Moulding shops and small packing firms want one machine that lifts parts out of a press, turns them over and sets them down on a conveyor. The work is heavy and dull, and staff for it are hard to find. A robot maker who sells to such firms from a catalogue needs a floor-mounted, six-axis jointed arm for this work. It runs two shifts a day and is hosed down with water. The maker already has the controller cabinet, the floor plate and a range of grippers, and the arm must fit all three. Buyers install it themselves with a workshop crane, between machines that stand close together. They compare prices first, and expect a crash to cost them a small spare part, not an arm.

| Need | Target or limit |
|---|---|
| Yearly volume | 300 |
| Payload | 12 kg, centred up to 100 mm beyond the tool face |
| Reach to the wrist centre | 1,550 mm |
| Turn at the base; bend of the wrist | at least ±140°; at least ±115° |
| Speed | base, shoulder and elbow 175°/s; wrist axes 240°/s |
| Repeatability | ±0.1 mm |
| Mass of the arm | at most 210 kg |
| Base on the floor, with its sockets | within 400 × 600 mm |
| Floor plate | four M16 on a 286 mm square |
| Grippers | Ø63 h8 rim, eight M4 on Ø54, Ø14 H7 recess, Ø4 H7 pin hole on Ø54 |
| Supply from the cabinet | 220 V AC, 4.5 kVA |
| Protection | IP56 |
| Overrun of base, shoulder or elbow at full speed, load and reach | stopped mechanically; only cheap parts renewed |
| Cost of parts and assembly, without cabinet | €10,000 |

## Design

**What the load does at full stretch**

The reach comes first. I put the shoulder 120 mm forward of the base axis, make the lower arm 640 mm long, and set the wrist centre 766 mm along a forearm that lies 192 mm off the elbow axis. Stretched out, that is 120 + 640 + √(766² + 192²) = 1,550 mm.

The worst case for holding is this stretched arm, level, with the load 100 mm beyond the tool face. I estimate 52 kg of arm beyond the shoulder, centred 0.74 m out. The shoulder then holds 9.81 × (52 × 0.74 + 12 × 1.66) = 573 N m. The elbow carries 33.5 kg centred 0.36 m out, so it holds 9.81 × (33.5 × 0.36 + 12 × 1.02) = 238 N m. These two numbers govern most of what follows.

A spring balancer or a parallel link would relieve the shoulder, but each adds bearings, castings and cost. A 2 kW servo through a 121:1 cycloidal reducer gives 6.4 × 121 × 0.8 = 620 N m, and the reducer is rated at 600. On my masses that holds the load unaided, so the arm is a plain serial one. The elbow has a 1 kW motor at 121:1. Its motor could give 310 N m, but its reducer is rated at 245.

The thin margins settle the materials. Everything beyond the shoulder that is cast is aluminium A356. In iron at the same walls, the arm and elbow would weigh about 2.6 times as much and use up the shoulder's last 27 N m. The base and turret load no lifting joint, so they are ductile iron, which is stiffer and cheap.

**Turning the base without twisting off the cables**

A motor on the base axis would be simplest, but it would stand where the cables must pass. I use a hollow reducer of 32.5:1 and set the 1.5 kW motor beside it on the turret. A 30-tooth pinion drives a 106-tooth gear, which makes 115:1 in all. A fixed tube of 44 mm bore carries twelve motor cables, an air tube and an earth lead up the middle.

The gear pair is ahead of the reducer, so its play shrinks. Each gear is thinned by 0.04 mm. At full reach this gives 0.08 / 79.5 / 32.5 × 1,550 = 0.05 mm of lost motion.

The lower arm bolts to the reducer on one side of a single cheek, and the shoulder motor sits on the other side. A forked shoulder would need a second bearing in line. The arm is a closed box, 97 by 59 mm at its waist, with 11 mm walls. The shoulder's peak of 1,500 N m bends that waist to about 25 MPa. The cable ports are in the middle of its broad inner face, where this bending loads them least.

**Where the wrist motors go**

Wrist motors in the elbow would need nested shafts through the forearm. I lay them across the fork instead, just behind the wrist. They cost the elbow about 11 N m, but a short belt from each then reaches the tilt axis.

The tool axis could have its motor in line behind the flange. Its cables would then have to flex through the tilt joint's 260° and be sealed there against the hose. So its motor stays in the fork and drives through a 2:1 belt, a cross shaft and a pair of mitre gears. The flange then stands 134 mm from the wrist centre, and the tilt axis holds about 30 N m. The price is that tilting also turns the tool, which the controller must correct.

The forearm rolls on a strain wave unit of 80:1, which only turns it. A crossed roller bearing of 90 × 115 × 13 carries it. Even the elbow's whole peak of 612 N m is less than half of that bearing's 1,500 N m static rating. A crash at the base may load it more, and is still to be worked out. All three wrist axes have their strain wave unit last, so errors in the belts are divided by 50 or 80.

**Stopping a crash**

At full speed, load and reach I estimate 620 J about the base and 600 J about the shoulder. Rubber buffers would need far more room, and solid stops would break a casting or a reducer. I fit soft steel sleeves that fold when struck on the end. At about 32 kN over 21 mm each absorbs some 670 J. Lighter ones at the elbow take 12 kN over 15 mm, or 180 J against 170 J. They sit 1.5° beyond the working range, and one M4 screw holds each.

**Making 300 a year**

Dies for castings of this size would not pay at 300 a year and the price aim, so the housings and cast covers are sand cast. They have 1 to 2° of draft on most walls and 3 mm of stock on the main machined faces. Cores form the hollow insides, so cables run inside the castings. Flat brackets and motor plates are laser cut from 5 mm steel, which needs no tooling. Hubs, gears and shafts are turned. Motors, reducers, bearings, belts and mitre gears are bought.

Fully tightened class 12.9 screws would crush A356 under their heads. The M10 joints at shoulder and elbow therefore have 3 mm steel plates under them, and the neck and fork screws have hardened washers.

**Cables, water and service**

The harness crosses the shoulder and elbow in two corrugated conduits behind the arm, 800 and 760 mm long, and runs inside the lower arm between them. Glands grip the leads at both ends of each conduit. The wrist has its own leads, which end in four keyed connectors and an earth tag under the elbow cover. The wrist can thus be removed without disturbing the main harness. The sockets face rearward, where the floor space is longest.

Lip seals close the roll joint and one side of the tilt joint; elsewhere the joints rely on output seals in their bought reducers, which the parts list must still call for on axes 1 to 3. O-rings, gaskets and sealant close the rest. The base and turret go together first. The shoulder drive and lower arm follow, then an elbow built on the bench, the forearm, and a wrist also built on the bench. The harness and most covers come last. The fork screws lie behind the neck's flare and need an angled key.

**Check against the brief**

- Payload: to be tested. The tilt axis holds 30 of 34 N m, but the shoulder 573 of 600 and the elbow 238 of 245. Those two are too close to trust before the links are weighed; heavier links need larger drives.
- Reach: met, 1,550 mm.
- Ranges: met, ±160° for ±140° at the base and ±130° for ±115° at the wrist.
- Speed: met by the gearing, at 199°/s for 175 on the slowest main axis and 272°/s for 240 on the slowest wrist axis; to be tested with the full load. Lifting the stretched arm at 175°/s takes 573 × 3.05 / 0.8 = 2,180 W, which a 2 kW motor gives only for short moves. No motor exceeds its top speed; the nearest is the tool axis, at about 6,100 of 6,500 rpm while the wrist also tilts.
- Two shifts a day: not shown. Motor heat and the life of reducers and belts must be worked out for the buyer's cycle.
- Repeatability: to be tested. The base gears alone use 0.05 mm.
- Mass: met on estimate. My sum of the links is 186 of 210 kg. The specified figure of 165 kg is too low and must be corrected; the first arm must be weighed. Three M12 threads take eyebolts for the crane.
- Floor space: met, 350 × 508 of 400 × 600 mm over the sockets.
- Floor plate and grippers: met in size, with Ø18 holes on a 286 mm square, a Ø63 rim, a Ø14 recess, and eight M4 and a Ø4 pin hole on Ø54. The drawing must add the h8 and H7 fits.
- Supply: 220 V is met; 4.5 kVA is to be tested. The motors' ratings add up to 5.2 kW, so it depends on their not all working at once, and the controller must cap their sum. The maker must say whether the cabinet's plugs, drives and tilt correction suit.
- IP56: to be tested.
- Overrun: not met if the drive still pushes; otherwise to be tested. The folding forces are calculated and need a crush test. A drive that still pushes adds up to 1,500 × 21 / 115 = 274 J at the shoulder, which makes 874 J against the sleeve's 670. The base and elbow fall short likewise, so all three need sleeves that absorb more. At the shoulder the sleeves also press on A356 with 32,000 / 185 = 173 MPa, about its yield, so they need a wider steel foot. After a crash the reducer must be inspected too.
- Cost: not costed; the parts must be priced before release. Sand castings, laser-cut plates, bought drives and the missing balancer serve it.

Two places need watching. Only 2.7 mm of wall stands between the tool motor's window and the as-cast crotch of the fork, so a shifted core shows there first. The lower arm's ports and pocket corners under side load and twist are not covered by my waist sum. They need a sum for a crash at the base, and want strain gauges on the first arm.

design.py (build123d, millimetres) builds the pieces and their assembly, and ends with product, the parts list, where each made piece names the folder of its shop programs. Its other words: bodies: what moves as one, the first standing still; joins: how the copies of a body hold; joints: a tree, each at 0 in the pose drawn; couples: gears, screws, belts and cables; cables: drawn only; order: each copy with the way it comes from, and how far; show: about six seconds of the product at work; stands: false if it is held, hung or bolted down; mounted: what a wall, door or bench holds; yearly: how many are made in a year; spec: the ratings, loads, sizes and flows of such a product; drives: what moves each axis; tools: tool points with their payload; unit: two parts of one bought reducer or screw. Part 1 of 5:

FILE: design.py
"""Six-axis handling robot: 12 kg payload, 1,550 mm reach."""

import functools
import math
from collections import namedtuple

from build123d import *


# ---------------------------------------------------------------- axes
SHOULDER_X, SHOULDER_Z = 120, 480  # axis 2, from axis 1 and the floor
ARM_LENGTH = 640  # axis 2 to axis 3
ELBOW_OFFSET = 192  # axis 3 to axis 4
FOREARM_LENGTH = 766  # along axis 4 to the wrist centre
FLANGE_X = 134  # wrist centre to the tool face
ARM_LEAN, FOREARM_RISE = 11.5, 9.5
LIMIT_1, LIMIT_2, LIMIT_3 = 160, (-80, 145), (-75, 145)
OVERRUN = 1.5  # degrees from each of these limits to its stop

# ---------------------------------------------------------------- shop sizes
STOCK = 3  # machining stock on castings
DRAFT = 1.2  # degrees, from the parting of a mould
DRAW = math.tan(math.radians(DRAFT))
LEAD_IN = 0.6  # chamfer of seats and spigots
BORING_HEAD = 100  # H7 seats are fine bored up to this size; larger ones for a bearing, a reducer case or a motor are milled small and honed
PLAY = 0.05  # comes off a spigot
PRESS = 0.07  # goes onto a pressed diameter
DIAMOND_LAND, DIAMOND_WAIST = 0.25, 0.75  # of a diamond pin's head, in diameters
DIAMOND_PRESS = 0.02  # goes onto its shank: p6 in an H7 hole
JOURNAL = {12: 0.005, 40: -0.005, 60: 0.018, 90: -0.005}  # k5 on the bevel shafts, m5 on the centre gear, h5 on the slow seats; outer rings slide into H7 bores, but for the tilt bearing's
FLOAT = 0.5  # over a bearing that must not take thrust
UNIT_GAP = 0.4  # between the moving parts of a bought unit
GASKET_SHEET, GASKET = 1, 0.8  # as cut, and squeezed by a fifth
O_RING_CORD, O_RING_DEPTH, O_RING_GROOVE = 2, 1.5, 2.8  # squeezed by a quarter
PITCH = {3: 0.5, 4: 0.7, 5: 0.8, 6: 1, 8: 1.25, 10: 1.5, 12: 1.75, 14: 1, 25: 1.5}  # coarse, but for the M14 of the unions and the M25 of the glands
GREASE_THREAD, GREASE_PITCH, GREASE_ROOM = 8, 1, 26  # the room opens into the bore of a carrier, inside its O-ring
CLEARANCE = {3: 3.4, 4: 4.5, 5: 5.5, 6: 6.6, 8: 9, 10: 11}
COUNTERBORE = {3: 6.5, 4: 8, 5: 10, 6: 11, 8: 15, 10: 18}
CAP_HEAD = {3: (5.5, 2.5), 4: (7, 3), 5: (8.5, 4), 6: (10, 5), 8: (13, 6), 10: (16, 8)}  # ISO 4762: head diameter, key
WASHERS = {6: (6.4, 12, 1.6), 8: (8.4, 16, 1.6)}  # ISO 7089: bore, outside, thickness
WASHER_PLATE, THIN_WASHER_PLATE = 3, 1.5  # steel, between class 12.9 heads and cast aluminium
ZERO_PIN, MARK_WIDTH, MARK_DEPTH = 6, 4, 2  # pin holes and notches that line up across each joint at its zero
EYEBOLT, EYEBOLT_SEAT, EYEBOLT_DEPTH = 12, 30, 22  # DIN 580; three are screwed in to lift the robot, with axis 1 at zero


def circle_of(pcd, count, start=0.0, at=(0, 0)):
    turns = [math.radians(start + 360 * k / count) for k in range(count)]
    return [(at[0] + pcd / 2 * math.cos(t), at[1] + pcd / 2 * math.sin(t)) for t in turns]


def swung(spots, angle, at=(0, 0)):
    """The spots or corners turned about the origin, which is then moved."""
    c, s = math.cos(math.radians(angle)), math.sin(math.radians(angle))
    return [(at[0] + u * c - v * s, at[1] + u * s + v * c, *rest) for u, v, *rest in spots]


def polar(radius, angle, at=(0, 0)):
    return swung([(radius, 0)], angle, at)[0]


def mirrored(spots):
    """The spots and their images across the u axis."""
    return [*spots, *((u, -v) for u, v in spots if v)]


def corners_of(half_u, half_v, at=(0, 0)):
    return [(at[0] + a * half_u, at[1] + b * half_v) for a, b in ((1, 1), (-1, 1), (-1, -1), (1, -1))]


Servo = namedtuple("Servo", "frame notch flange body cap_d cap pilot pilot_h pcd screw shaft_d shaft key end_screw")
MOTOR_1 = Servo(130, 22, 12, 120, 70, 47, 110, 6, 145, 8, 22, 45, 6, 6)
MOTOR_2 = Servo(130, 22, 12, 173, 92, 49, 110, 6, 145, 8, 22, 45, 6, 6)
MOTOR_3 = Servo(80, 15, 8, 112, 56, 30, 70, 3, 90, 6, 19, 35, 6, 5)
MOTOR_4 = Servo(60, 11, 7, 94, 40, 24, 50, 3, 70, 5, 14, 28, 5, 0)
MOTOR_5 = Servo(60, 11, 7, 74, 40, 24, 50, 3, 70, 5, 11, 28, 4, 0)
MOTOR_6 = Servo(38, 7, 6, 76, 28, 24, 30, 3, 45, 3, 8, 28, 3, 0)

# Heights run from the output face toward the input; the flange lies from "head" to "seat".
Reducer = namedtuple("Reducer", "out_d proud front_d flange_d head seat pilot_d length bore holes screw threads thread depth dowel dowel_d")
HUB_SCREWS = [(s * u, v) for s in (1, -1) for u, v in ((28, 24), (33, 0), (28, -24))]
REDUCER_1 = Reducer(150, 5, 182, 222, 23, 45, 182, 65, 53, circle_of(204, 8, 22.5), 10, circle_of(120, 9), 10, 20, (-60, 0), 10)
REDUCER_2 = Reducer(120, 5, 154, 183, 22, 42, 150, 69, 21, circle_of(170, 12, 15), 8, circle_of(96, 12, 15), 10, 20, (28, 0), 8)
REDUCER_3 = Reducer(94, 4, 112, 133, 23, 39, 113, 62, 17, circle_of(123, 16, 11.25), 5, HUB_SCREWS, 10, 18, (0, 30), 6)
REDUCER_4 = Reducer(76, 4, 90, 110, 12, 21, 90, 48.5, 35.8, circle_of(102, 12, 15), 4, circle_of(57, 12, 15), 4, 10, (32, 0), 4)
REDUCER_5 = Reducer(50, 4, 68, 82, 33, 27, 68, 34, 11.8, circle_of(75, 8, 22.5), 3, circle_of(32, 6, 30), 5, 12, (-16, 0), 4)
REDUCER_6 = Reducer(52, 4, 70, 90, 32, 40, 62, 54, 20.8, circle_of(80, 8, 22.5), 4, circle_of(36, 8), 5, 9, (0, 10), 3)
PILOT_DEPTH = 3  # of a link over the output of its reducer
FACE_RINGS = {REDUCER_1.out_d: 98, REDUCER_2.out_d: 40, REDUCER_3.out_d: 40}  # bore of the O-ring in a carrier's face
RATIO_1, RATIO_2, RATIO_3, RATIO_4, RATIO_5, RATIO_6 = 32.5, 121, 121, 80, 80, 50

Bearing = namedtuple("Bearing", "bore outside width")
GEAR_BEARING, ROLL_BEARING, TILT_BEARING, BEVEL_BEARING = Bearing(60, 78, 10), Bearing(90, 115, 13), Bearing(40, 52, 7), Bearing(12, 24, 6)
TUBE_SEAL, SHOULDER_SEAL, ELBOW_SEAL, ROLL_SEAL, TILT_SEAL = Bearing(50, 72, 8), Bearing(35, 52, 7), Bearing(30, 47, 7), Bearing(90, 105, 6), Bearing(40, 52, 5)
POWER_CABLES, ENCODER_CABLE, AIR_TUBE, EARTH_LEAD = (11, 11, 8, 6.5, 6.5, 5.5), 5.5, 8, 3.5
POWER_LAY = [(-7.4, 5.5), (-7.4, -5.5), (9.1, -5.8), (3.9, -10.8), (6.2, 9.7), (-1.3, 0)]  # places in the bundle across axis 1, which is 29.5 across when packed tight
ENCODER_LAY, AIR_LAY, EARTH_LAY = [(-2.1, 11.8), (-2.1, -11.8), (12, 0.3), (0.8, -5.4), (10.6, 5.6), (0.8, 7)], (5.3, 1.4), (2.2, 12.8)
CLIP_BORE, GLAND_SPREAD = 29, 1.25  # the clips' rubber lining squeezes that bundle; in the standpipe's gland each lead has a way of its own
CONDUIT, CONDUIT_BORE, GREASE_TUBE = 34.5, 29, 6  # corrugated conduit NW 29
GLAND_FLANGE, GLAND_SCREWS, GLAND_HOLE = (44, 66, 4), mirrored([(0, 27)]), 38  # at each end of a conduit
SMALL_GLAND, SMALL_GLAND_SEAT = 25, 36  # thread and seat of the forearm's gland and of the belt plug

# A stop is a soft steel sleeve that stands on a cast lug and is struck on its whole end. It folds at an even force, and is renewed after a crash.
Sleeve = namedtuple("Sleeve", "d bore length")
HEAVY_SLEEVE, LIGHT_SLEEVE = Sleeve(16, 12.5, 34.5), Sleeve(14, 12, 26.5)
SLEEVE_RIM, SLEEVE_FOOT, SLEEVE_SCREW, SLEEVE_ROOM = 16, 2, 4, 11  # the room, from its axis to the floor of its seat, lets the folds spread
# The struck face runs out along "angle", "offset" off that radius; the lug lies to the left of it (way 1) or to the right. The seat is milled between two radii.
Stop = namedtuple("Stop", "sleeve about angle way offset radius seat")

# ---------------------------------------------------------------- base
FOOT_HALF, FOOT_TOP, FOOT_REAR, FOOT_RELIEF = 175, 25, -165, 3
FOOT_PAD_FROM, DATUM, DATUM_RELIEF = 38, 168, (11, 3)  # pads under the corners; datum edges at the near corner, with a groove at their ends
FLOOR_HOLES, FLOOR_HOLE = corners_of(143, 143), 18  # for M16
TRANSPORT_HOLES = mirrored([(-190, 144)])  # M12, for the transport frame
DRUM_R, DRUM_TOP, DRUM_BORE_R = 171, 183, 159
BOX_REAR, BOX_HALF, BOX_TOP, BOX_WALL = -299, 168, 160, 8
BOX_SHOULDER, BOX_WAIST = (-226, BOX_HALF), (-186, 116)
DECK_UNDER, DECK_SEAT, DECK_PAD_D = 88, 105, 170
DECK_FILLET = 4  # a third of the deck, so that its joint with the drum freezes before the deck does
PANEL_Z, PANEL, PANEL_WINDOW, PANEL_SHEET = 82, (270, 124), (232, 94), 5
PANEL_SCREWS = mirrored([(-126, 55), (-42, 55), (42, 55), (126, 55)])
BASE_STOP_Z, BASE_LUG, BASE_LUG_WEB, BASE_EYE = 174, (-228, -160, 17), 13, (-210, 0)  # lug: x from, x to, half width
BASE_STOPS = [Stop(HEAVY_SLEEVE, (0, 0), 180, way, -BASE_LUG_WEB / 2 - HEAVY_SLEEVE.length, 180, (166.5, 193.5)) for way in (1, -1)]
ZERO_1_ANGLE, GREASE_1, BASE_EARTH = 100, polar(42, 260), polar(42, 100)
ZERO_1 = polar(DRUM_BORE_R + 3, ZERO_1_ANGLE)
BASE_CLIP, BASE_CLIP_Z = (-112, 24), 54
DECK_HOLES, DECK_PLUG = circle_of(250, 4, 45), (10, 10)  # take the fixture's screws, and are plugged afterwards
DRUM_DRAINS, DRUM_DRAIN_Z, DRAIN_D = (70, 115), 107.5, 8  # angles; they lead outside what comes in under the turret's rim
BOTTOM_D, BOTTOM_SHEET, BOTTOM_WINDOW, BOTTOM_SCREWS = 316, 3, 286, circle_of(302, 12, 15)  # the cover under the drum
BOTTOM_SEAT, BOTTOM_LEDGE = 10, 8  # height and thickness of its ledge
TUBE_BORE, TUBE_SEAT, TUBE_COLLAR, TUBE_TOP = 44, 51, (58, 4), 230

# ---------------------------------------------------------------- turret
RIM_R, RIM_UNDER, RIM_TOP, RIM_FALL = 174, 186, 227, (70, 2.5)  # its top falls toward the edge: over, by
SKIRT_R, TURRET_WALL, TURRET_POCKET = 116, 9, (120, 165, 216)
CHEEK_R, CHEEK_NEAR, CHEEK_FAR = 100, -22, 72
CHEEK_PROFILE = [(34, 216, 0), (171, 216, 0), (228, 400, 14), (204, 428, 0), (34, 440, 0)]
CHEEK_POCKET = [(49, 249, 10), (164, 249, 10), (200, 367, 10), (49, 367, 10)]
HUMP = [  # z, x from, x to, y from, y to, flare into the cheek; its top stays under the arm when the rear stop is crushed
    (216, -170, 168, -172, 150, 1), (248, -150, 164, -156, 128, 10), (278, -127, 157, -137, 106, 26), (306, -95, 145, -116, 88, 42),
    (330, -48, 131, -93, 76, 46), (347, 2, 120, -68, 66, 42), (362, 30, 110, -46, 59, 36), (377, 46, 100, -33, 52, 28)]
HUMP_WIDEST_Y = -21
TRAY_Y, TRAY_WALL = -190, 8
TRAY_FALL = [(-180, 320, 0), (-168, 304, 20), (-80, 296, 0), (-80, 330, 0)]  # of its front wall toward the hump: y, z
TRAY_PROFILE = [(-158, 206, 8), (42, 206, 3), (42, 244, 40), (22, 304, 14), (2, 317, 6), (-28, 293, 30), (-151, 287, 0), (-151, 301, 2), (-177, 301, 3), (-181, 279, 20)]
TRAY_ROOM = [(-151, 214, 4), (34, 214, 4), (34, 243, 30), (14, 298, 0), (-14, 330, 0), (-169, 330, 0), (-173, 280, 12)]
TRAY_PLAN = [(-190, TRAY_Y, 0), (60, TRAY_Y, 0), (60, -90, 0), (-90, -90, 0), (-90, 60, 0), (-118, 60, 0), (-190, -50, 120)]
TRAY_ROOM_PLAN = [(-182, TRAY_Y + TRAY_WALL, 0), (70, TRAY_Y + TRAY_WALL, 0), (70, 70, 0), (-102, 70, 0), (-182, -52, 112)]
TURRET_LUG = (98, 140, 188, 220, 244)  # x from, x to, half span, z from, z to
TRAY_BOSS = ((-151, -3), 10, 246, 294)  # place, diameter, z from, z to
HUMP_RIB, HUMP_RIB_AT, HUMP_RIB_FALL = [(0, -86, 3), (0, -102, 3), (44, -124, 60), (64, -129, 3), (64, -112, 3)], (-36, 0, 314), 14
NOSE_BLOCK = (160, 192, -24, 54, 188, 263)
STOP_TAB, STOP_TAB_Z = [(173, 15, 1.5), (191, 20, 1.5)], (165, 200)  # its flanks stand square to the base's sleeves halfway through their stroke
ZERO_BOSS, ZERO_2, ZERO_2_LEAN = (78, 120, -21, 8, 560, 604), polar(112, 104), 18  # the pin holes of axis 2 line up with the arm so far forward
FRONT_STOP_ANGLE, REAR_STOP_ANGLE, TURRET_STOP_Y = -55, 234, -40  # of the two faces that the arm's stop sleeves meet
FRONT_STOP = swung([(106, 0, 2), (126, 0, 2), (126, -31, 2), (106, -31, 2)], FRONT_STOP_ANGLE, (SHOULDER_X, SHOULDER_Z))
REAR_BLOCK = [*swung([(106, 0, 3), (128, 0, 3)], REAR_STOP_ANGLE, (SHOULDER_X, SHOULDER_Z)), (45, 340, 3), (78, 340, 3), (78, 383, 3)]
GEAR_MODULE, PINION_TEETH, CENTRE_TEETH, BACKLASH = 1.5, 30, 106, 0.04
GEAR_CENTRES = GEAR_MODULE * (PINION_TEETH + CENTRE_TEETH) / 2
MOTOR_1_ANGLE, MOTOR_1_Z, MOTOR_BAY, HARNESS_WELL = 139, 228, 138, 68
MOTOR_1_AT = circle_of(2 * GEAR_CENTRES, 1, MOTOR_1_ANGLE)[0]
GEAR_Z, GEAR_FACE, GEAR_ROOM_D, PINION_ROOM_D, PINION_FLOOR = 182, 16, 170, 54, 168
GEAR_SLEEVE_D, GEAR_REGISTER, GEAR_SCREWS = 96, 2, circle_of(80, 6)
GEAR_ROOF = GEAR_Z + GEAR_FACE + 3
PINION_HUB_D, PINION_LENGTH, PINION_WASHER = 36, 39, (28, 3)
TURRET_DRAINS, GEAR_WAYS = [(-144, -118), (-45, -175), (118, 170)], circle_of(124, 4, 15)  # also take the fixtures' screws
TURRET_VENT, SHOULDER_VENT = (-52, -56), (71, 0)  # each across its reducer from the nipple
TURRET_CLIP, TURRET_EARTH = (26, 24, 380), (32, 56, 392)
PIPE_SEAT, PIPE_BORE, PIPE_COLLAR, PIPE_TOP = 60, 54, (66, 2), 320  # the standpipe over the cable tube, which a gland closes
PIPE_BOSS_R, PIPE_BOSS_TOP, PIPE_GLAND = 34.5, 240, (24, 3)  # gland: depth, pressure plate
TURRET_PORT, TURRET_PORT_TURN, BRACKET_Y, BRACKET_SHEET = (-16, 490), 150, 53, 5  # the bracket that carries a gland lies in a step of the cheek
BRACKET_OUTLINE, BRACKET_SCREWS, BRACKET_STEP = [(-41, 43, 30), (20, 43, 20), (59, 24, 5)], mirrored([(50, 15)]), (50, 76, 37)  # step: length, height, middle from the gland
CHEEK_EYE, TRAY_EYE = (SHOULDER_X, 48, SHOULDER_Z + CHEEK_R - 3), (-128, -150, 238)  # an eye needs 27 all round to be screwed home
SHOULDER_OUT_Y = -34  # output face of the axis 2 reducer

# ---------------------------------------------------------------- lower arm: z from axis 2 to axis 3
ARM_ROWS = [  # rear edge x, z; front edge x, z; outer and inner face y; outer and inner edge radius
    (-85.5, -31, 85.5, 31, -75, -42, 3, 3), (-98, 5, 73, 57, -78, -42, 4, 4), (-112, 50, 52, 86, -85, -43, 5, 6), (-119, 100, 26, 122, -94, -45, 7, 8),
    (-116, 155, 3, 165, -106, -51, 9, 9), (-109, 220, -10, 222, -120, -60, 11, 10), (-108, 290, -11, 290, -126, -67, 12, 10), (-110, 370, -9, 366, -128, -75, 13, 10),
    (-106, 450, 0, 438, -133, -81, 14, 10), (-94, 520, 14, 505, -138, -84, 15, 9), (-81, 575, 29, 556, -142, -86, 18, 6), (-74, 620, 52, 592, -145, -87, 22, 4),
    (-67.6, 658, 67.6, 622, -146, -87, 24, 3)]
ARM_WALL, ARM_ROOM = 11, (181, 487)
ARM_DRAW = math.tan(math.radians(1.5))
SHOULDER_HUB_R, SHOULDER_HUB_Y, SHOULDER_FACE_Y, ELBOW_HUB_Y = 87, -24, -74, -86
LOWER_POCKET, POCKET_FLOOR_Y = [(-72, -30, 12), (80, 20, 12), (14, 120, 80), (-36, 172, 30), (-104, 140, 40), (-110, 76, 70)], -76
POCKET_RISE, POCKET_RISE_TURN = [(-76, 118, 90), (-101, 186, 0)], 22  # its floor sweeps up toward the upper end: y, distance from axis 2, radius
POCKET_RIBS = [((-92, 146), (-65, 92), 14, -87), ((-90, 76), (-79, 40), 12, -81)]  # from, to, width, y of the top
UPPER_POCKET = [(-150, [(-82, 506, 16), (-14, 496, 18), (26, 596, 16), (-58, 610, 18)]), (-97, [(-79, 508, 14), (-16, 498.5, 14), (0, 540, 14), (-68, 550, 14)])]
SHOULDER_RECESS, SHOULDER_SCREW_Y = 120, -57
CENTRING_D, CENTRING_DEPTH = 35, 7  # the arm is centred on the inner pilot of the axis 2 carrier, because the outer one is too large for the boring head
SHOULDER_COVER_D, SHOULDER_COVER_PROUD, SHOULDER_COVER_SKIRT = 140, 4, 13.5
COVER_LOCK, COVER_LOCK_Y, COVER_LOCK_ANGLE, COVER_DRAIN = (5, 12), -64.5, 240, 4  # set screw of the cover, and the hole that vents its recess
ELBOW_FACE_D = 122
HUB_SLOT, HUB_SCREW_Y, HUB_PLUG_Y, HUB_PLUG_GRIP = 17, -111, -140, 0.8
ARM_BULGE = (-44, -12, -92, -61, 266, 340)
HUB_NIPPLES = [(0, -47, 210, 92), (ARM_LENGTH, -100, 160, 71)]  # z and y of the way, its angle, radius of the seat
SHOULDER_STOP_Y, ELBOW_STOP_Y, ZERO_3_ANGLE = -32, -72, 259
SHOULDER_LUG_Y, SHOULDER_LUG, ELBOW_LUG_Y, ELBOW_LUG = -24.5, (83, 126, 30), -64, (83, 119, 31)  # inner and outer radius, depth
SHOULDER_STOPS = [Stop(HEAVY_SLEEVE, (0, 0), angle + limit + way * OVERRUN, way, 0, 115, (90, 134))
                  for angle, limit, way in ((FRONT_STOP_ANGLE, LIMIT_2[1], 1), (REAR_STOP_ANGLE, LIMIT_2[0], -1))]
ELBOW_STOPS = [Stop(LIGHT_SLEEVE, (0, ARM_LENGTH), angle, way, offset, 90, (75, reach)) for angle, way, offset, reach in ((90 + LIMIT_3[1] + OVERRUN, 1, 0, 127), (-90, -1, -17, 104))]
SADDLE_AT, SADDLE_Y, SADDLE_TURN = (-62, 300), -128, 3  # seat of the cable cover
SADDLE_LAND = (98, 122)
SADDLE_SCREWS, SADDLE_EAR = corners_of(29, 68), (22, 6)
SADDLE_HEIGHT, SADDLE_TOP, SADDLE_TUNNEL = 56, (68, 70), (54, 50)
ARM_PORTS = [(-60, -54, 219), (-60, -72, 390)]  # lands of the glands
ARM_EARTH, ARM_EARTH_Y, HAND_HOLE = (-50, 304), -85, 36  # under the cable cover

# ---------------------------------------------------------------- elbow: x along the forearm, from axis 3
ELBOW_HALF, ELBOW_WALL, ELBOW_REAR, ELBOW_FRONT = 62, 7, 30, 205.5
ELBOW_HUB_R, ELBOW_RING_R, ELBOW_RING_Y, BARREL_R, ROOT_R = 76, 80, -73, 63, 67
ELBOW_PROFILE = [(ELBOW_REAR - STOCK, -30, 0), (69, -30, 0), (79, 1, 70), (198, 118, 40), (198, ELBOW_OFFSET, 0), (ELBOW_REAR - STOCK, ELBOW_OFFSET, 0)]
ELBOW_ROOM = [(40, -10, 0), (60, -10, 0), (176, 104, 6), (176, ELBOW_OFFSET, 0), (40, ELBOW_OFFSET, 0)]
ELBOW_PAD = (65, 147, -50, -80, 130, 222)
TOP_BOSSES, TOP_BOSS, TOP_BOSS_Z = (68, 141), (110, 22), 265
LOWER_LUG_FACE = swung([(64, -ELBOW_STOPS[1].offset, 0), (100, -ELBOW_STOPS[1].offset, 2)], ELBOW_STOPS[1].angle - LIMIT_3[0] + OVERRUN)
RING_LUGS, RING_LUG_Y = [[(0, 70, 0), (34, 66, 0), (41, 96, 2), (0, 106, 2)], [*LOWER_LUG_FACE, (87, 46, 2), (56, 44, 0)]], -80  # they meet the arm's stop sleeves
RING_RIDGE_R = 88
ELBOW_OUT_Y, MOTOR_3_Y, MOTOR_3_ROOM_R = -89, -8, 68
CAN_R, CAN_END, CAN_WALL, CAN_COLUMN = 75, 152, 4.5, 16
CAN_SCREWS, CAN_SCREW_SEAT = circle_of(126, 4), 12
ELBOW_VENT_X, ELBOW_EARTH, BELT_PLUG, BELT_PLUG_Y = -79, (52, -26, 218), (126, 166), 63
HATCH_Z, HATCH, HATCH_WINDOW = 171, (124, 166, 61, 28), (96, 146, 47, 16, (0, -5))  # width, height, upper and lower radius
HATCH_DEPTH, HATCH_WALL, HATCH_SEAT = 42, 4.5, 10
HATCH_SCREWS = [(54.5, 11), (0, 77), (-54.5, 11), (-54.5, -52), (54.5, -52)]
HATCH_GLAND, HATCH_LAND, AIR_OUTLET, AIR_OUTLET_Y = (-8, 10), HATCH_DEPTH - 0.5, (88, 174), ELBOW_HALF - 0.5
ROLL_OUT_X, ROLL_BEARING_X, ROLL_SEAL_X = 185, 187, 206  # output face of the axis 4 reducer, and the rear faces of the bearing and the seal
ROLL_BEARING_TO = ROLL_BEARING_X + ROLL_BEARING.width
ROLL_RING, ROLL_RING_BORE, CLAMP_GAP = 10, 107, 0.5  # the clamp ring's spigot stands on the outer ring, and its flange stays clear of the housing
ROLL_RING_SCREWS, ROLL_RING_GRIP = circle_of(124, 16, 11.25), 5.5
ROLL_COLLAR, ROLL_ROOT, ROLL_HUB_BORE, ROLL_NIP = 97, 0.8, 44, 0.02  # the inner ring lies between the hub's collar and the seal sleeve, which stands proud of the hub by the nip
BELT_PITCH, BELT_WIDTH, ROLL_TEETH, WRIST_TEETH, SMALL_TEETH = 3, 9, 56, 40, 20
SHORT_BELT, LONG_BELT = 100, 144  # teeth


def pulley_radius(teeth):
    return teeth * BELT_PITCH / (2 * math.pi)


def belt_centres(belt, driver, driven):
    """Between the two pulleys of a belt; all three are given by their teeth."""
    straight = (belt - (driver + driven) / 2) * BELT_PITCH / 2
    return (straight + math.sqrt(straight**2 - 2 * (pulley_radius(driven) - pulley_radius(driver)) ** 2)) / 2


BELT_4, BELT_5, BELT_6 = (SHORT_BELT, ROLL_TEETH, ROLL_TEETH), (LONG_BELT, WRIST_TEETH, WRIST_TEETH), (SHORT_BELT, SMALL_TEETH, WRIST_TEETH)
ROLL_CENTRES = belt_centres(*BELT_4)
MOTOR_4_X, MOTOR_PLATE, ROLL_PLATE, ROLL_PLATE_SCREWS = 113, 5, (92, 62), corners_of(39, 16)
GLAND_PLATE_X, GLAND_PLATE_SCREWS = 99, [(10, 37), (-10, 37)]  # carries the gland behind the guard tube
COUPLING, COUPLING_X, COUPLING_PITCH = (10, 9, 26), 58, 12  # where the wrist's leads are plugged to the arm's: size, front end, spacing
ENCODER_COUPLING = (10, 7, 22)  # of another series, so that no motor's plug enters an encoder's socket

# ---------------------------------------------------------------- forearm: x as in the elbow, about axis 4
ADAPTER_FROM, NECK_FROM, NECK_TO = 217, 229, 510
NECK_CURVE = [(252, ROOT_R), (280, 61), (310, 52), (345, 46.5), (390, 43.5), (440, 42.5), (475, 45.5), (498, 51)]
NECK_END_R, NECK_BORES, NECK_PILOTS = 52, (72, 54), (84, 62)  # inside
ROOT_RECESS, END_RECESS = (247, 335, 44, 52), (445, 498, 34, 34.5)  # x from, x to, width, floor radius
ROOT_SCREWS, END_SCREWS = circle_of(117, 6, 30), circle_of(86, 4, 45)
ROOT_DOWEL, END_DOWEL = (56, 0), (42, 0)
GUARD_D, GUARD_BORE, GUARD_FROM = 27, 24, 114
FORK_ROWS = [(NECK_TO - 2 * STOCK - 1, 52, 52, 50), (524, 54, 52.5, 49), (542, 61, 52.5, 44), (560, 68, 52.5, 32), (580, 70, 53, 14), (600, 70, 53, 4)]  # x, half width, half height, radius
FORK_END, FORK_HALF, FORK_HEIGHT, FORK_CORNER, CHEEK_IN = 812, 68, 53, 34, 47.5
CROTCH = [(667, 56, 0), (672, 33, 6), (697, 4, 4)]  # lets the wrist bend 130 degrees each way
FORK_FLOOR, FORK_THROAT, FORK_ROOM_HALF, BELT_ROOM = 55, 540, 47, 43
FORK_ROOM = [(562, 46, 6), (664, 46, 6), (668, 31, 8), (688, 7, 6)]
FORK_WEB, FORK_EARTH, FORK_EARTH_Y = 10, (604, -20), 60
PLUG_WINDOWS = {"-Y": [(648, -32, 6), (667, -32, 6), (679, 0, 12), (667, 32, 6), (648, 32, 6)], "+Y": [(583, 8, 6), (583, -27, 10), (621, -27, 6), (621, 8, 6)]}  # to the other cheek's motor
FORK_PANEL = (596, 690, 36, 2)  # sunk panels above and below: x from, x to, half width, depth
COVER_OUTLINE = [(562, 24, 20), (592, 52.5, 50), (FORK_END - 0.5, 52.5, FORK_CORNER)]
COVER_CROWN = [(555, 71.5, 70.5), (582, 84, 76), (578, 93, 79), (590, 93, 79), (600, 90.5, 79), (700, 89.5, 78), (795, 93, 80), (820, 87, 77)]  # poles: x, y at the middle, y at the edges
COVER_WALL, COVER_SCREW_Y = 3.5, 74
COVER_SCREWS = mirrored([(588, 37), (643, 47.5), (712, 47.5), (793, 41)])
MOTOR_5_X, MOTOR_6_X = FOREARM_LENGTH - belt_centres(*BELT_5), FOREARM_LENGTH - belt_centres(*BELT_6)
WINDOW_ROOM = {MOTOR_5: (3, 3), MOTOR_6: (3, 1.5)}  # behind and before a motor in its window; the crotch's wall passes close before that of axis 6
PLATE_5_SCREWS, PLATE_6_SCREWS, WRIST_BELT_Y = corners_of(10, 36.5, (12, 0)), corners_of(10, 28, (-10, 0)), 70
PULLEY_FACE, PULLEY_FLANGE, PULLEY_HUB = 10.4, 1.2, 6.5

# ---------------------------------------------------------------- wrist: from the wrist centre
TILT_HALF, TILT_R, NOSE_X, NOSE_HEIGHT, TILT_PANEL = 45, 46, 82, 47.5, (50, 68, 17, 1.5)
TILT_OUT_Y, TILT_WEB = -28, 5
MITRE_MODULE, MITRE_TEETH, MITRE_FACE, MITRE_BACK, MITRE_BORE, MITRE_HUB_D, MITRE_BACKLASH = 1.5, 20, 6, 28, 10, 22, 0.16
CARTRIDGE_FROM, CARTRIDGE_SEAT, CARTRIDGE_TO, CARTRIDGE_SPIGOT, CARTRIDGE_FLANGE = 30, 38, 63, 44, (61, 7)
CARTRIDGE_SCREWS, CARTRIDGE_BEARINGS, TILT_BEARING_Y = circle_of(52.5, 4, 45), (31, 55), 52
TILT_BUSH_D, TILT_BUSH_FROM, TILT_BUSH_SEAT, TILT_BUSH_FLANGE, TILT_BUSH_SCREWS = 62, 46.5, 57, (78, 4), circle_of(70, 4, 45)  # its bore in the fork lets the cartridge through
TILT_BUSH_BORE, TILT_O_RING_Y = TILT_BEARING.outside - 0.02, 53  # N7
BEVEL_SHAFT_FROM, BEVEL_SHAFT_TO, BEVEL_COLLAR_D = 12, 83, 15
TOOL_D, TOOL_THICK, TOOL_RECESS, TOOL_CIRCLE = 63, 12, (14, 4), 54
TOOL_THREADS, TOOL_PIN, TOOL_PIN_AT = circle_of(TOOL_CIRCLE, 8, 22.5), 4, polar(TOOL_CIRCLE / 2, 90)
CASE_6_HEADS, CASE_6_SEAMS = circle_of(66.5, 24, 7.5), (12, 17)  # small screw heads round the output of the last reducer, and the joints of its rings

# ---------------------------------------------------------------- the links' frames
ARM = Pos(SHOULDER_X, 0, SHOULDER_Z) * Rot(0, -ARM_LEAN, 0)
ELBOW = Pos((ARM * Pos(0, 0, ARM_LENGTH)).position) * Rot(0, -FOREARM_RISE, 0)
FORE = ELBOW * Pos(0, 0, ELBOW_OFFSET)
WRIST = FORE * Pos(FOREARM_LENGTH, 0, 0)
ON_Z = (Align.CENTER, Align.CENTER, Align.MIN)


def side(way, origin=(0, 0, 0)):
    """The plane that looks out along a signed axis."""
    normal = [(way[1] == axis) * (1 if way[0] == "+" else -1) for axis in "XYZ"]
    return Plane(origin, x_dir=(0, 1, 0) if way[1] == "X" else (1, 0, 0), z_dir=normal)


def flipped(spots):
    """The same spots, seen from the opposite side."""
    return [(u, -v, *rest) for u, v, *rest in spots]


def radial(angle, y, z=0):
    """The plane that looks out from an axis along y; the angle runs from x toward z."""
    x, rise = polar(1, angle)
    return Plane((0, y, z), x_dir=(0, 1, 0), z_dir=(x, 0, rise))


def on_stop(stop, along, across, *radius):
    """A place at a stop: outward from the joint's axis, and from the struck face toward the lug."""
    return swung([(along, stop.way * (stop.offset + across), *radius)], stop.angle, stop.about)[0]


def stop_foot(stop, plane):
    """The face of the lug on which a sleeve stands; the sleeve's axis lies in the plane."""
    foot, end = (plane.from_local_coords(on_stop(stop, stop.radius, across)) for across in (stop.sleeve.length, 0))
    return Plane(foot, x_dir=plane.z_dir, z_dir=end - foot)


def stop_seat(stop):
    (inner, outer), length = stop.seat, stop.sleeve.length
    return [on_stop(stop, along, across, 5.2) for along, across in ((inner, -8), (outer, -8), (outer, length), (inner, length))]


# ================================================================ sketches and bodies
def outline(corners, plane=Plane.XY, lofted=False):
    """A face through corners (u, v, radius); sections of a loft are rounded by cubics."""
    stops = []
    for k, (u, v, r) in enumerate(corners):
        here = Vector(u, v)
        a, b = ((Vector(*corners[n % len(corners)][:2]) - here).normalized() for n in (k - 1, k + 1))
        half = math.radians(a.get_angle(b)) / 2
        stops.append((here + a * r / math.tan(half), here + (a + b).normalized() * (r / math.sin(half) - r), here + b * r / math.tan(half)))
    edges = []
    for corner, (start, middle, end), following in zip(corners, stops, stops[1:] + stops[:1]):
        if (end - start).length > 1e-6:
            corner = Vector(*corner[:2])
            edges.append(Edge.make_bezier(start, start + (corner - start) * 0.55, end + (corner - end) * 0.55, end) if lofted else Edge.make_three_point_arc(start, middle, end))
        edges.append(Edge.make_line(end, following[0]))
    return Face(Wire(edges)).transform_shape(plane.reverse_transform)


def oblong(width, height, upper, lower=None, at=(0, 0)):
    """Corners of a rectangle with its upper and lower corner radius."""
    return [(u, v, upper if v > at[1] or lower is None else lower) for u, v in corners_of(width / 2, height / 2, at)]


def symmetric(corners):
    """A closed outline from its half above the u axis."""
    return [*corners, *((u, -v, r) for u, v, r in reversed(corners))]


def prism(corners, plane, start, end, edge=0, taper=0):
    """An outline drawn out along the plane's normal, with the rims of both ends rounded by edge."""
    with BuildPart() as body:
        extrude(outline(corners, plane.offset(start)), amount=abs(end - start), dir=plane.z_dir * (1 if end > start else -1), taper=taper)
        if edge:
            ends = body.faces().filter_by(plane).sort_by(Axis(plane.origin, plane.z_dir))
            fillet(ends[0].edges() + ends[-1].edges(), edge)
    return body.part


def block(x0, x1, y0, y1, z0, z1, edge=3):
    """A lug or pad with all its edges rounded."""
    with BuildPart() as lug:
        with Locations((x0, y0, z0)):
            Box(x1 - x0, y1 - y0, z1 - z0, align=Align.MIN)
        fillet(lug.edges(), edge)
    return lug.part


def pad(x0, x1, root, tip, z0, z1, edge=3):
    """A rounded lug that stands along y, drafted from its root to its tip."""
    with BuildPart() as lug:
        with Locations((x0, min(root, tip), z0)):
            Box(x1 - x0, abs(tip - root), z1 - z0, align=Align.MIN)
        draft(lug.faces().filter_by(Axis.Y, reverse=True), side("+Y" if tip > root else "-Y", (0, root, 0)), DRAFT)
        fillet(lug.edges(), edge)
    return lug.part


def ridged(low, high, half):
    """Corners of a section that is drafted both ways from v = 0, where it reaches from u = low to high."""
    fall = half * DRAW
    return [(low, 0, 0), (low + fall, -half, 0), (high - fall, -half, 0), (high, 0, 0), (high - fall, half, 0), (low + fall, half, 0)]


def turned(profile, plane=Plane.XY):
    """A body of revolution about the plane's normal, from corners (radius, height) or (radius, height, fillet)."""
    section = Plane(plane.origin, x_dir=plane.x_dir, z_dir=-plane.y_dir)
    return Solid.revolve(outline([(*c, 0)[:3] for c in profile], section), 360, Axis(plane.origin, plane.z_dir))


def rod(d, start, end, plane=Plane.XY, spots=((0, 0),), mode=Mode.ADD):
    """Cylinders between two heights over the plane."""
    with Locations(*(plane.location * Pos(u, v, min(start, end)) for u, v in spots)):
        Cylinder(d / 2, abs(end - start), align=ON_Z, mode=mode)


def blend(builder, solid, radius, mode=Mode.ADD):
    """Adds a lug or sinks a pocket, with a fillet where it meets the casting."""
    add(solid, mode=mode)
    fillet(builder.edges(Select.NEW), radius)


def hole(d, start, end, plane=Plane.XY, spots=((0, 0),)):
    rod(d, start, end, plane, spots, Mode.SUBTRACT)


# ================================================================ machined features; heights are over the plane of their side
Flat = namedtuple("Flat", "name level area")  # area: u from, v from, u to, v to
Seat = namedtuple("Seat", "name d top floor inner fit at", defaults=(0, False, (0, 0)))  # inner: what is open below the floor
Spigot = namedtuple("Spigot", "name d outer top floor")
Pocket = namedtuple("Pocket", "name corners top floor")
Slot = namedtuple("Slot", "name points width top floor")  # along an arc through three points
Notch = namedtuple("Notch", "name points top floor")  # a zero mark, straight between two points
Drilled = namedtuple("Drilled", "name spots d top floor")
Sunk = namedtuple("Sunk", "name spots d top floor")  # flat-bottomed
Reamed = namedtuple("Reamed", "name spots d top depth")
Tapped = namedtuple("Tapped", "name spots d top depth way pitch", defaults=(0, 0))  # way: depth of a core hole that runs on; pitch: of a fine thread


def grease_port(name, spot, top, way):
    return Tapped(name, [spot], GREASE_THREAD, top, 9, way, GREASE_PITCH)


def eyebolt(x, y, z, stock):
    return [Sunk("eyebolt seat", [(x, y)], EYEBOLT_SEAT, z + stock, z), Tapped("eyebolt thread", [(x, y)], EYEBOLT, z, EYEBOLT_DEPTH)]


def gland_port(at, turn, land, stock, wall):
    """The land, the hole and the two threads of a conduit's gland."""
    return [Pocket("gland land", swung(oblong(GLAND_FLANGE[0] + 2 + 4 * (stock > 1), GLAND_FLANGE[1] + 2 + 4 * (stock > 1), 11), turn, at), land + stock, land),
            Seat("gland hole", GLAND_HOLE, land, land - wall, 0, False, at), Tapped("gland screws", swung(GLAND_SCREWS, turn, at), 5, land, 10)]


def cutter(plane, f):
    """What one feature takes away."""
    if isinstance(f, Flat):
        u0, v0, u1, v1 = f.area
        return [prism(oblong(u1 - u0 + 4, v1 - v0 + 4, 0, at=((u0 + u1) / 2, (v0 + v1) / 2)), plane, f.level, f.level + STOCK + 1)]
    if isinstance(f, Pocket):
        return [prism(f.corners, plane, f.floor, f.top)]
    if isinstance(f, (Slot, Notch)):
        with BuildPart() as slot:
            with BuildSketch(plane.offset(f.floor)):
                if isinstance(f, Slot):
                    SlotArc(Edge.make_three_point_arc(*f.points), f.width)
                else:
                    SlotArc(Edge.make_line(*f.points), MARK_WIDTH)
            extrude(amount=f.top - f.floor, dir=plane.z_dir)
        return [slot.part]
    r = f.d / 2
    if isinstance(f, Spigot):
        return [turned([(r, f.floor), (f.outer / 2, f.floor), (f.outer / 2, f.top), (r - LEAD_IN, f.top), (r, f.top - LEAD_IN)], plane)]
    if isinstance(f, Seat):
        mouth = [(r, f.top - LEAD_IN), (r + LEAD_IN, f.top)] if f.fit else [(r, f.top)]
        return [turned([(0, f.floor), (r, f.floor), *mouth, (0, f.top)], Plane(plane.location * Pos(*f.at)))]
    end = f.floor if isinstance(f, (Drilled, Sunk)) else f.top - f.depth
    bottom = [(0, end)]
    if isinstance(f, Tapped):  # the core hole runs on under the thread
        pitch = f.pitch or PITCH[f.d]
        core, floor = r - pitch / 2, f.top - max(f.depth + 2 * pitch, f.way)
        bottom = [(0, floor), (core, floor), (core, end)]
    return [turned([*bottom, (r, end), (r, f.top), (0, f.top)], Plane(plane.location * Pos(*spot))) for spot in f.spots]


def machine(sides):
    """Cuts the features of all sides from the piece that is being built: first faces and seats, then holes."""
    features = [(plane, f) for plane, listed in sides.values() for f in listed]
    for kinds in ((Flat, Pocket, Slot, Spigot, Sunk), (Seat,), (Notch, Drilled, Reamed, Tapped)):
        if tools := [solid for plane, f in features if isinstance(f, kinds) for solid in cutter(plane, f)]:
            add(tools, mode=Mode.SUBTRACT)


def core_out(sides):
    """Leaves the large seats open in the casting, but for their stock."""
    seats = [(plane, f) for plane, listed in sides.values() for f in listed if isinstance(f, Seat) and is_cored(f)]
    rooms = [(plane, f, f.floor + (STOCK if f.inner < f.d else -STOCK - 1)) for plane, f in seats]
    add([Solid.make_cylinder(f.d / 2 - STOCK, f.top + STOCK + 1 - floor, Plane(plane.location * Pos(*f.at, floor))) for plane, f, floor in rooms], mode=Mode.SUBTRACT)


def is_cored(seat):
    return seat.d > 42 and (seat.top - seat.floor > STOCK + 2 or seat.inner >= seat.d)


# ================================================================ base
PANEL_LAND = oblong(24, PANEL[0] + 30, 11, at=(BOX_REAR - 12, 0))
DATUM_GROOVE, DATUM_GROOVE_AT = (DATUM_RELIEF[0], 24), (FOOT_PAD_FROM + 5, DATUM - DATUM_RELIEF[1] + 12)
BASE_STOP_FEET = [stop_foot(stop, Plane.XY.offset(BASE_STOP_Z)) for stop in BASE_STOPS]

BASE_SIDES = {
    "deck": (side("+Z"), [Tapped("fixture holes", DECK_HOLES, DECK_PLUG[0], DECK_SEAT - 2, DECK_SEAT - 2 - DECK_UNDER)]),
    "underside": (side("-Z"), [
        Flat("foot pads", 0, (-FOOT_HALF, -FOOT_HALF, FOOT_HALF, FOOT_HALF)),
        Pocket("side datum", oblong(160, 24, 11, at=(FOOT_PAD_FROM + 80, DATUM + 12)), 0, -FOOT_TOP - 2),
        Pocket("front datum", oblong(24, 160, 11, at=(DATUM + 12, FOOT_PAD_FROM + 80)), 0, -FOOT_TOP - 2),
        *(Pocket("datum groove", oblong(*size, 5.2, at=spot), 0, -FOOT_TOP - 2) for size, spot in ((DATUM_GROOVE, DATUM_GROOVE_AT), (DATUM_GROOVE[::-1], DATUM_GROOVE_AT[::-1]))),
        Pocket("connector plate land", PANEL_LAND, -FOOT_RELIEF + 1, -PANEL_Z - 1),
        Seat("deck underside", DECK_PAD_D - 20, -DECK_UNDER + STOCK, -DECK_UNDER, TUBE_SEAT - 2 * STOCK),
        Seat("cover land", BOTTOM_D + 2, -BOTTOM_SEAT + STOCK, -BOTTOM_SEAT, BOTTOM_WINDOW),
        Tapped("cover screws", BOTTOM_SCREWS, 5, -BOTTOM_SEAT, BOTTOM_LEDGE),
        Drilled("floor bolts", FLOOR_HOLES, FLOOR_HOLE, 0, -FOOT_TOP - 1),
        Drilled("carrier screws", REDUCER_1.threads, CLEARANCE[10], -DECK_UNDER, -DECK_SEAT - STOCK - 2),
        grease_port("grease union", *flipped([GREASE_1]), -DECK_UNDER, DECK_SEAT + STOCK + 2 - DECK_UNDER),
        Tapped("earth screw", flipped([BASE_EARTH]), 5, -DECK_UNDER, 11),
        Sunk("clip seat", flipped([BASE_CLIP]), 20, -BASE_CLIP_Z + STOCK, -BASE_CLIP_Z),
        Tapped("clip screw", flipped([BASE_CLIP]), 6, -BASE_CLIP_Z, 12)]),
    "top": (side("+Z"), [
        Flat("drum rim and stop lug", DRUM_TOP, (BASE_LUG[0], -DRUM_R, DRUM_R, DRUM_R)),
        Pocket("connector plate land", PANEL_LAND, PANEL_Z + PANEL[1] / 2 + 4, PANEL_Z),
        Seat("deck pad", DECK_PAD_D + 10, DECK_SEAT + 2 * STOCK, DECK_SEAT + STOCK, TUBE_SEAT - 2 * STOCK),
        Seat("carrier pilot", REDUCER_1.out_d, DECK_SEAT + STOCK, DECK_SEAT, TUBE_SEAT - 2 * STOCK, True),
        Seat("cable tube seat", TUBE_SEAT, DECK_SEAT, DECK_UNDER - 1, TUBE_SEAT, True),
        Reamed("carrier dowel", [REDUCER_1.dowel], REDUCER_1.dowel_d, DECK_SEAT, 10),
        *(Pocket("stop seat", stop_seat(stop), DRUM_TOP, BASE_STOP_Z - SLEEVE_ROOM) for stop in BASE_STOPS),
        Tapped("eyebolt thread", [BASE_EYE], EYEBOLT, DRUM_TOP, EYEBOLT_DEPTH),
        Reamed("zero pin hole", [ZERO_1], ZERO_PIN, DRUM_TOP, 10),
        Tapped("transport screws", TRANSPORT_HOLES, 12, FOOT_TOP, 14)]),
    "stop lug": (BASE_STOP_FEET[0], [Tapped("stop screws", [(0, 0)], SLEEVE_SCREW, 0, BASE_LUG_WEB + 2 * PITCH[SLEEVE_SCREW])]),
    **{f"drain {k}": (side("+X", (0, 0, DRUM_DRAIN_Z)).rotated((0, 0, angle)), [Drilled("drain", [(0, 0)], DRAIN_D, DRUM_R, DRUM_BORE_R - 10)]) for k, angle in enumerate(DRUM_DRAINS, 1)},
    "rear": (side("-X", (0, 0, PANEL_Z)), [Tapped("connector plate screws", PANEL_SCREWS, 5, -BOX_REAR, 9)])}


def box_plan(inset=0):
    return symmetric([(BOX_REAR + 1 + inset, BOX_HALF + 1 - inset, 8), (BOX_SHOULDER[0] - inset / 2, BOX_SHOULDER[1] + 1 - inset, 10),
                      (BOX_WAIST[0] - inset / 2, BOX_WAIST[1] + 1 - inset, 12), (-100, BOX_WAIST[1] + 1 - inset, 0)])


@functools.cache
def base_skin():
    """The base's outside, drafted from the underside of the foot."""
    datum, step = DATUM + 1.5, FOOT_PAD_FROM - 3
    with BuildPart() as foot:
        rear = [(FOOT_REAR, FOOT_HALF, 3), (FOOT_REAR, BOX_HALF, 2), (BOX_SHOULDER[0] - 20, BOX_HALF, 3)]
        near = [(step, -FOOT_HALF, 3), (step, -datum, 0), (datum, -datum, 16), (datum, -step, 0), (FOOT_HALF, -step, 3), (FOOT_HALF, FOOT_HALF, 12)]
        add(prism(symmetric(rear) + near, Plane.XY, FOOT_RELIEF, FOOT_TOP, taper=1))
        fillet(foot.faces().sort_by(Axis.Z)[-1].edges(), 1.5)
    with BuildPart() as cove:  # between the box and the foot
        add(prism(box_plan(), Plane.XY, FOOT_RELIEF, BOX_TOP, taper=1))
        blend(cove, prism(oblong(-3 * BOX_REAR, 3 * BOX_HALF, 0), Plane.XY, FOOT_RELIEF, FOOT_TOP - 0.2), 4)
        add(prism(oblong(200, 2 * BOX_HALF - 6, 0, at=(BOX_SHOULDER[0] + 90, 0)), Plane.XY, FOOT_TOP - 2, FOOT_TOP + 6, taper=3), mode=Mode.INTERSECT)
    with BuildPart() as base:
        add(prism(box_plan(), Plane.XY, FOOT_RELIEF, BOX_TOP, taper=1))
        fillet(base.faces().sort_by(Axis.Z)[-1].edges(), 4)
        add(foot.part)
        add(turned([(0, FOOT_RELIEF), (DRUM_R + 2.5, FOOT_RELIEF), (DRUM_R + 2, FOOT_TOP), (DRUM_R, FOOT_TOP + 2.5, 6), (DRUM_R - 2.5, DRUM_TOP + STOCK), (0, DRUM_TOP + STOCK)]))
        fillet(base.edges().filter_by(lambda e: e.length > BOX_TOP / 2 and abs(math.hypot(e.center().X, e.center().Y) - DRUM_R) < 3 and FOOT_TOP + 10 < e.center().Z < BOX_TOP - 10 and e.center().X < 0), 3)
        add(cove.part)
        near, far = FOOT_PAD_FROM + 4, FOOT_HALF - 0.5
        for x0, x1, y0, y1 in ((FOOT_REAR + 1, -near, -far, -near), (FOOT_REAR + 1, -near, near, far), (near, far, near, far), (near, datum - 0.5, 0.5 - datum, -near)):
            add(prism(oblong(x1 - x0, y1 - y0, 16, at=((x0 + x1) / 2, (y0 + y1) / 2)), Plane.XY, FOOT_RELIEF, -STOCK, taper=3))
        x0, x1, half = BASE_LUG  # carries the stops of axis 1 and an eyebolt
        add(prism(symmetric([(x0, half, 8), (x1, half, 4)]), Plane.XY, BOX_TOP - 1, DRUM_TOP + STOCK, taper=2))
    return base.part


@functools.cache
def base_casting():
    with BuildPart() as room:  # the connector box
        add(prism(box_plan(BOX_WALL + 2), Plane.XY, FOOT_RELIEF + BOX_WALL, BOX_TOP - BOX_WALL, edge=3))
        rod(2 * DRUM_R - 4, DECK_UNDER - 10, DRUM_TOP, mode=Mode.SUBTRACT)
        add(block(BOX_REAR - 5, BOX_REAR + 16, -BOX_HALF, BOX_HALF, 0, BOX_TOP), mode=Mode.SUBTRACT)
        add(prism(oblong(*PANEL_WINDOW, 12), BASE_SIDES["rear"][0], -BOX_REAR - 20, -BOX_REAR + 10))
    with BuildPart() as base:
        add(base_skin())
        add(prism(oblong(PANEL[0] + 14, PANEL[1] + 14, 15), BASE_SIDES["rear"][0], -BOX_REAR - 5, -BOX_REAR + STOCK, taper=45))  # land of the connector plate, with bevelled flanks
        add(room.part, mode=Mode.SUBTRACT)
        boss, under = DECK_PAD_D / 2, DECK_UNDER - STOCK
        add(turned([(0, -10), (DRUM_BORE_R + 2, -10), (DRUM_BORE_R + 1.5, BOTTOM_SEAT), (DRUM_BORE_R, BOTTOM_SEAT), (DRUM_BORE_R, under + 6, DECK_FILLET),
                    (boss, under + 6, 4), (boss - 6, under, 4), (0, under)]), mode=Mode.SUBTRACT)  # straight above the ledge: the core's box parts on the axis
        add(turned([(0, DECK_SEAT + 2 * STOCK), (boss - 2, DECK_SEAT + 2 * STOCK, 2), (boss + 2, DECK_SEAT - 2, 4), (DRUM_BORE_R - 1, DECK_SEAT - 2, DECK_FILLET),
                    (DRUM_BORE_R + 1, DRUM_TOP + 10), (0, DRUM_TOP + 10)]), mode=Mode.SUBTRACT)
        low, high = BOTTOM_SEAT - STOCK, BOTTOM_SEAT + BOTTOM_LEDGE
        add(turned([(BOTTOM_WINDOW / 2, low), (DRUM_BORE_R + 5, low), (DRUM_BORE_R + 5, high, 2), (BOTTOM_WINDOW / 2, high, 3)]))
        rod(14, BASE_CLIP_Z - 2, DECK_SEAT - 4, spots=[BASE_CLIP])
        add(turned([(0, DRUM_TOP - 24), (5, DRUM_TOP - 24), (7, DRUM_TOP - 14), (7, DRUM_TOP + STOCK), (0, DRUM_TOP + STOCK)], Plane(polar(DRUM_BORE_R + 1, ZERO_1_ANGLE))))  # boss of the zero pin
        hole(TUBE_SEAT - 2 * STOCK, 0, DRUM_TOP)
    return base.part


def make_base():
    with BuildPart() as base:
        add(base_casting())
        machine(BASE_SIDES)
    return base.part


# ================================================================ turret
CASE_1_Z = DECK_SEAT + REDUCER_1.seat
CASE_2_Y = SHOULDER_OUT_Y + REDUCER_2.seat
CHAMBER_2_Y = SHOULDER_OUT_Y + REDUCER_2.length + 3
MOTOR_1_SCREWS = circle_of(MOTOR_1.pcd, 4, MOTOR_1_ANGLE + 45, MOTOR_1_AT)
SHOULDER = (SHOULDER_X, 0, SHOULDER_Z)
TUBE_SEAL_Z = GEAR_ROOF + GEAR_BEARING.width + FLOAT
PIPE_FOOT = TUBE_SEAL_Z + TUBE_SEAL.width + FLOAT
TURRET_PORT_AT = (TURRET_PORT[0] - SHOULDER_X, SHOULDER_Z - TURRET_PORT[1])  # seen from the motor side


def motor_1_square(width, radius):
    return [(u, v, radius) for u, v in circle_of(width * math.sqrt(2), 4, MOTOR_1_ANGLE + 45, MOTOR_1_AT)]


TURRET_SIDES = {
    "drains": (side("+Z"), [
        Drilled("tray drains", TURRET_DRAINS[:2], DRAIN_D, TRAY_ROOM[0][1], TRAY_PROFILE[0][1] - STOCK),
        Drilled("lug hole", TURRET_DRAINS[2:], DRAIN_D, TURRET_LUG[4], TURRET_LUG[3] - 1)]),
    "underside": (side("-Z"), [
        Flat("reducer face", -CASE_1_Z, (-SKIRT_R, -SKIRT_R, SKIRT_R, SKIRT_R)),
        Seat("reducer pilot", REDUCER_1.pilot_d, -CASE_1_Z, -DECK_SEAT - REDUCER_1.length - 2, GEAR_ROOM_D - 2 * STOCK, True),
        Seat("gear room", GEAR_ROOM_D, -DECK_SEAT - REDUCER_1.length - 2, -GEAR_ROOF, GEAR_BEARING.outside - 2 * STOCK),
        Seat("centre gear bearing", GEAR_BEARING.outside, -GEAR_ROOF, -TUBE_SEAL_Z, TUBE_SEAL.outside - 2 * STOCK, True),
        Seat("tube seal", TUBE_SEAL.outside, -TUBE_SEAL_Z, -PIPE_FOOT, PIPE_SEAT - 2 * STOCK, True),
        Seat("standpipe collar", PIPE_COLLAR[0] + 0.5, -PIPE_FOOT, -PIPE_FOOT - PIPE_COLLAR[1], PIPE_SEAT - 2 * STOCK),
        Seat("standpipe", PIPE_SEAT, -PIPE_FOOT - PIPE_COLLAR[1], -PIPE_BOSS_TOP - 1, PIPE_SEAT, True),
        Tapped("reducer screws", flipped(REDUCER_1.holes), 10, -CASE_1_Z, 20)]),
    "top": (side("+Z"), [
        Pocket("motor pad", motor_1_square(MOTOR_1.frame + 4, 32), MOTOR_1_Z + STOCK, MOTOR_1_Z),
        Seat("motor pilot", MOTOR_1.pilot, MOTOR_1_Z, MOTOR_1_Z - MOTOR_1.pilot_h - 1, PINION_ROOM_D - 2 * STOCK, True, MOTOR_1_AT),
        Seat("pinion room", PINION_ROOM_D, MOTOR_1_Z - MOTOR_1.pilot_h - 1, PINION_FLOOR, 0, False, MOTOR_1_AT),
        Tapped("motor screws", MOTOR_1_SCREWS, 8, MOTOR_1_Z, 16),
        Sunk("seat of the grease vent", [TURRET_VENT], 12, RIM_TOP + 1, RIM_TOP - 1),
        Tapped("grease vent", [TURRET_VENT], 6, RIM_TOP - 1, 10, RIM_TOP - GEAR_ROOF),
        Sunk("well of the zero pin", [ZERO_1], 12, RIM_TOP, RIM_UNDER + 20),
        Reamed("zero pin hole", [ZERO_1], ZERO_PIN, RIM_UNDER + 20, 20),
        *eyebolt(*TRAY_EYE, 2)]),
    "cheek top": (side("+Z"), eyebolt(*CHEEK_EYE, 2)),
    "rear": (side("-X"), [
        Tapped("clip screw", flipped([TURRET_CLIP[1:]]), 6, -TURRET_CLIP[0], 12),
        Tapped("earth screw", flipped([TURRET_EARTH[1:]]), 5, -TURRET_EARTH[0], 11)]),
    "arm side": (side("-Y", SHOULDER), [
        Seat("flange room", REDUCER_2.flange_d + 2, -CHEEK_NEAR, -CASE_2_Y, REDUCER_2.pilot_d - 2 * STOCK),
        Seat("reducer pilot", REDUCER_2.pilot_d, -CASE_2_Y, -CHAMBER_2_Y, SHOULDER_SEAL.bore + 7, True),
        Tapped("reducer screws", REDUCER_2.holes, 8, -CASE_2_Y, 18),
        Reamed("zero pin hole", [ZERO_2], ZERO_PIN, -ZERO_BOSS[2], ZERO_BOSS[3] - ZERO_BOSS[2])]),
    "motor side": (side("+Y", SHOULDER), [
        Seat("motor face", 2 * CHEEK_R - 4, CHEEK_FAR + STOCK, CHEEK_FAR, MOTOR_2.pilot - 2 * STOCK),
        Seat("motor pilot", MOTOR_2.pilot, CHEEK_FAR, CHEEK_FAR - MOTOR_2.pilot_h - 1, SHOULDER_SEAL.outside - 2 * STOCK, True),
        Seat("input seal", SHOULDER_SEAL.outside, CHEEK_FAR - MOTOR_2.pilot_h - 1, CHEEK_FAR - MOTOR_2.pilot_h - 3 - SHOULDER_SEAL.width, SHOULDER_SEAL.bore + 7, True),
        Tapped("motor screws", circle_of(MOTOR_2.pcd, 4, 45), 8, CHEEK_FAR, 16),
        Tapped("grease vent", [SHOULDER_VENT], 6, CHEEK_FAR, 10, CHEEK_FAR - CHAMBER_2_Y + 1),
        Pocket("bracket step", swung(oblong(*BRACKET_STEP[:2], 11, at=(BRACKET_STEP[2], 0)), 0, TURRET_PORT_AT), CHEEK_FAR, BRACKET_Y),
        Tapped("bracket screws", swung(BRACKET_SCREWS, 0, TURRET_PORT_AT), 6, BRACKET_Y, 13)])}


def hump_section(z, x0, x1, y0, y1, flare):
    """An egg-shaped level section, whose front is drawn out along the cheek."""
    middle, half = (x0 + x1) / 2, (x1 - x0) / 2
    rear = [(x0, 0), (x0, 0.55), (middle - 0.55 * half, 1), (middle, 1)]
    front = [(middle, 1), (middle + 0.36 * half, 1), (middle + 0.98 * half, 0.82), (x1, 0.12), (x1 - flare / 4, 0.04), (x1 + flare, 0)]
    quarters = [(rear, y0), (front, y0), (front[::-1], y1), (rear[::-1], y1)]
    return Face(Wire([Edge.make_bezier(*((x, HUMP_WIDEST_Y + part * (y - HUMP_WIDEST_Y), z) for x, part in poles)) for poles, y in quarters]))


def hump_room(wall):
    with BuildPart() as room:
        loft([hump_section(z - 2 * wall / 3, x0 + 4 * wall / 3, x1 - wall, y0 + wall, y1 - wall, 0) for z, x0, x1, y0, y1, _ in HUMP[:6]])
        add(block(CHEEK_POCKET[0][0] - wall - 2, RIM_R, 0, RIM_R, RIM_UNDER, SHOULDER_Z), mode=Mode.SUBTRACT)
    return room.part


def motor_bay():
    """Over the axis 1 motor and the harness."""
    with BuildPart() as bay:
        add(prism(motor_1_square(MOTOR_BAY, 12), Plane.XY, RIM_UNDER, SHOULDER_Z))
        add(prism(oblong(2 * HARNESS_WELL, HARNESS_WELL, 30, at=(HARNESS_WELL / 2, 0)), Plane.XY.rotated((0, 0, MOTOR_1_ANGLE)), RIM_UNDER, SHOULDER_Z))
    return bay.part
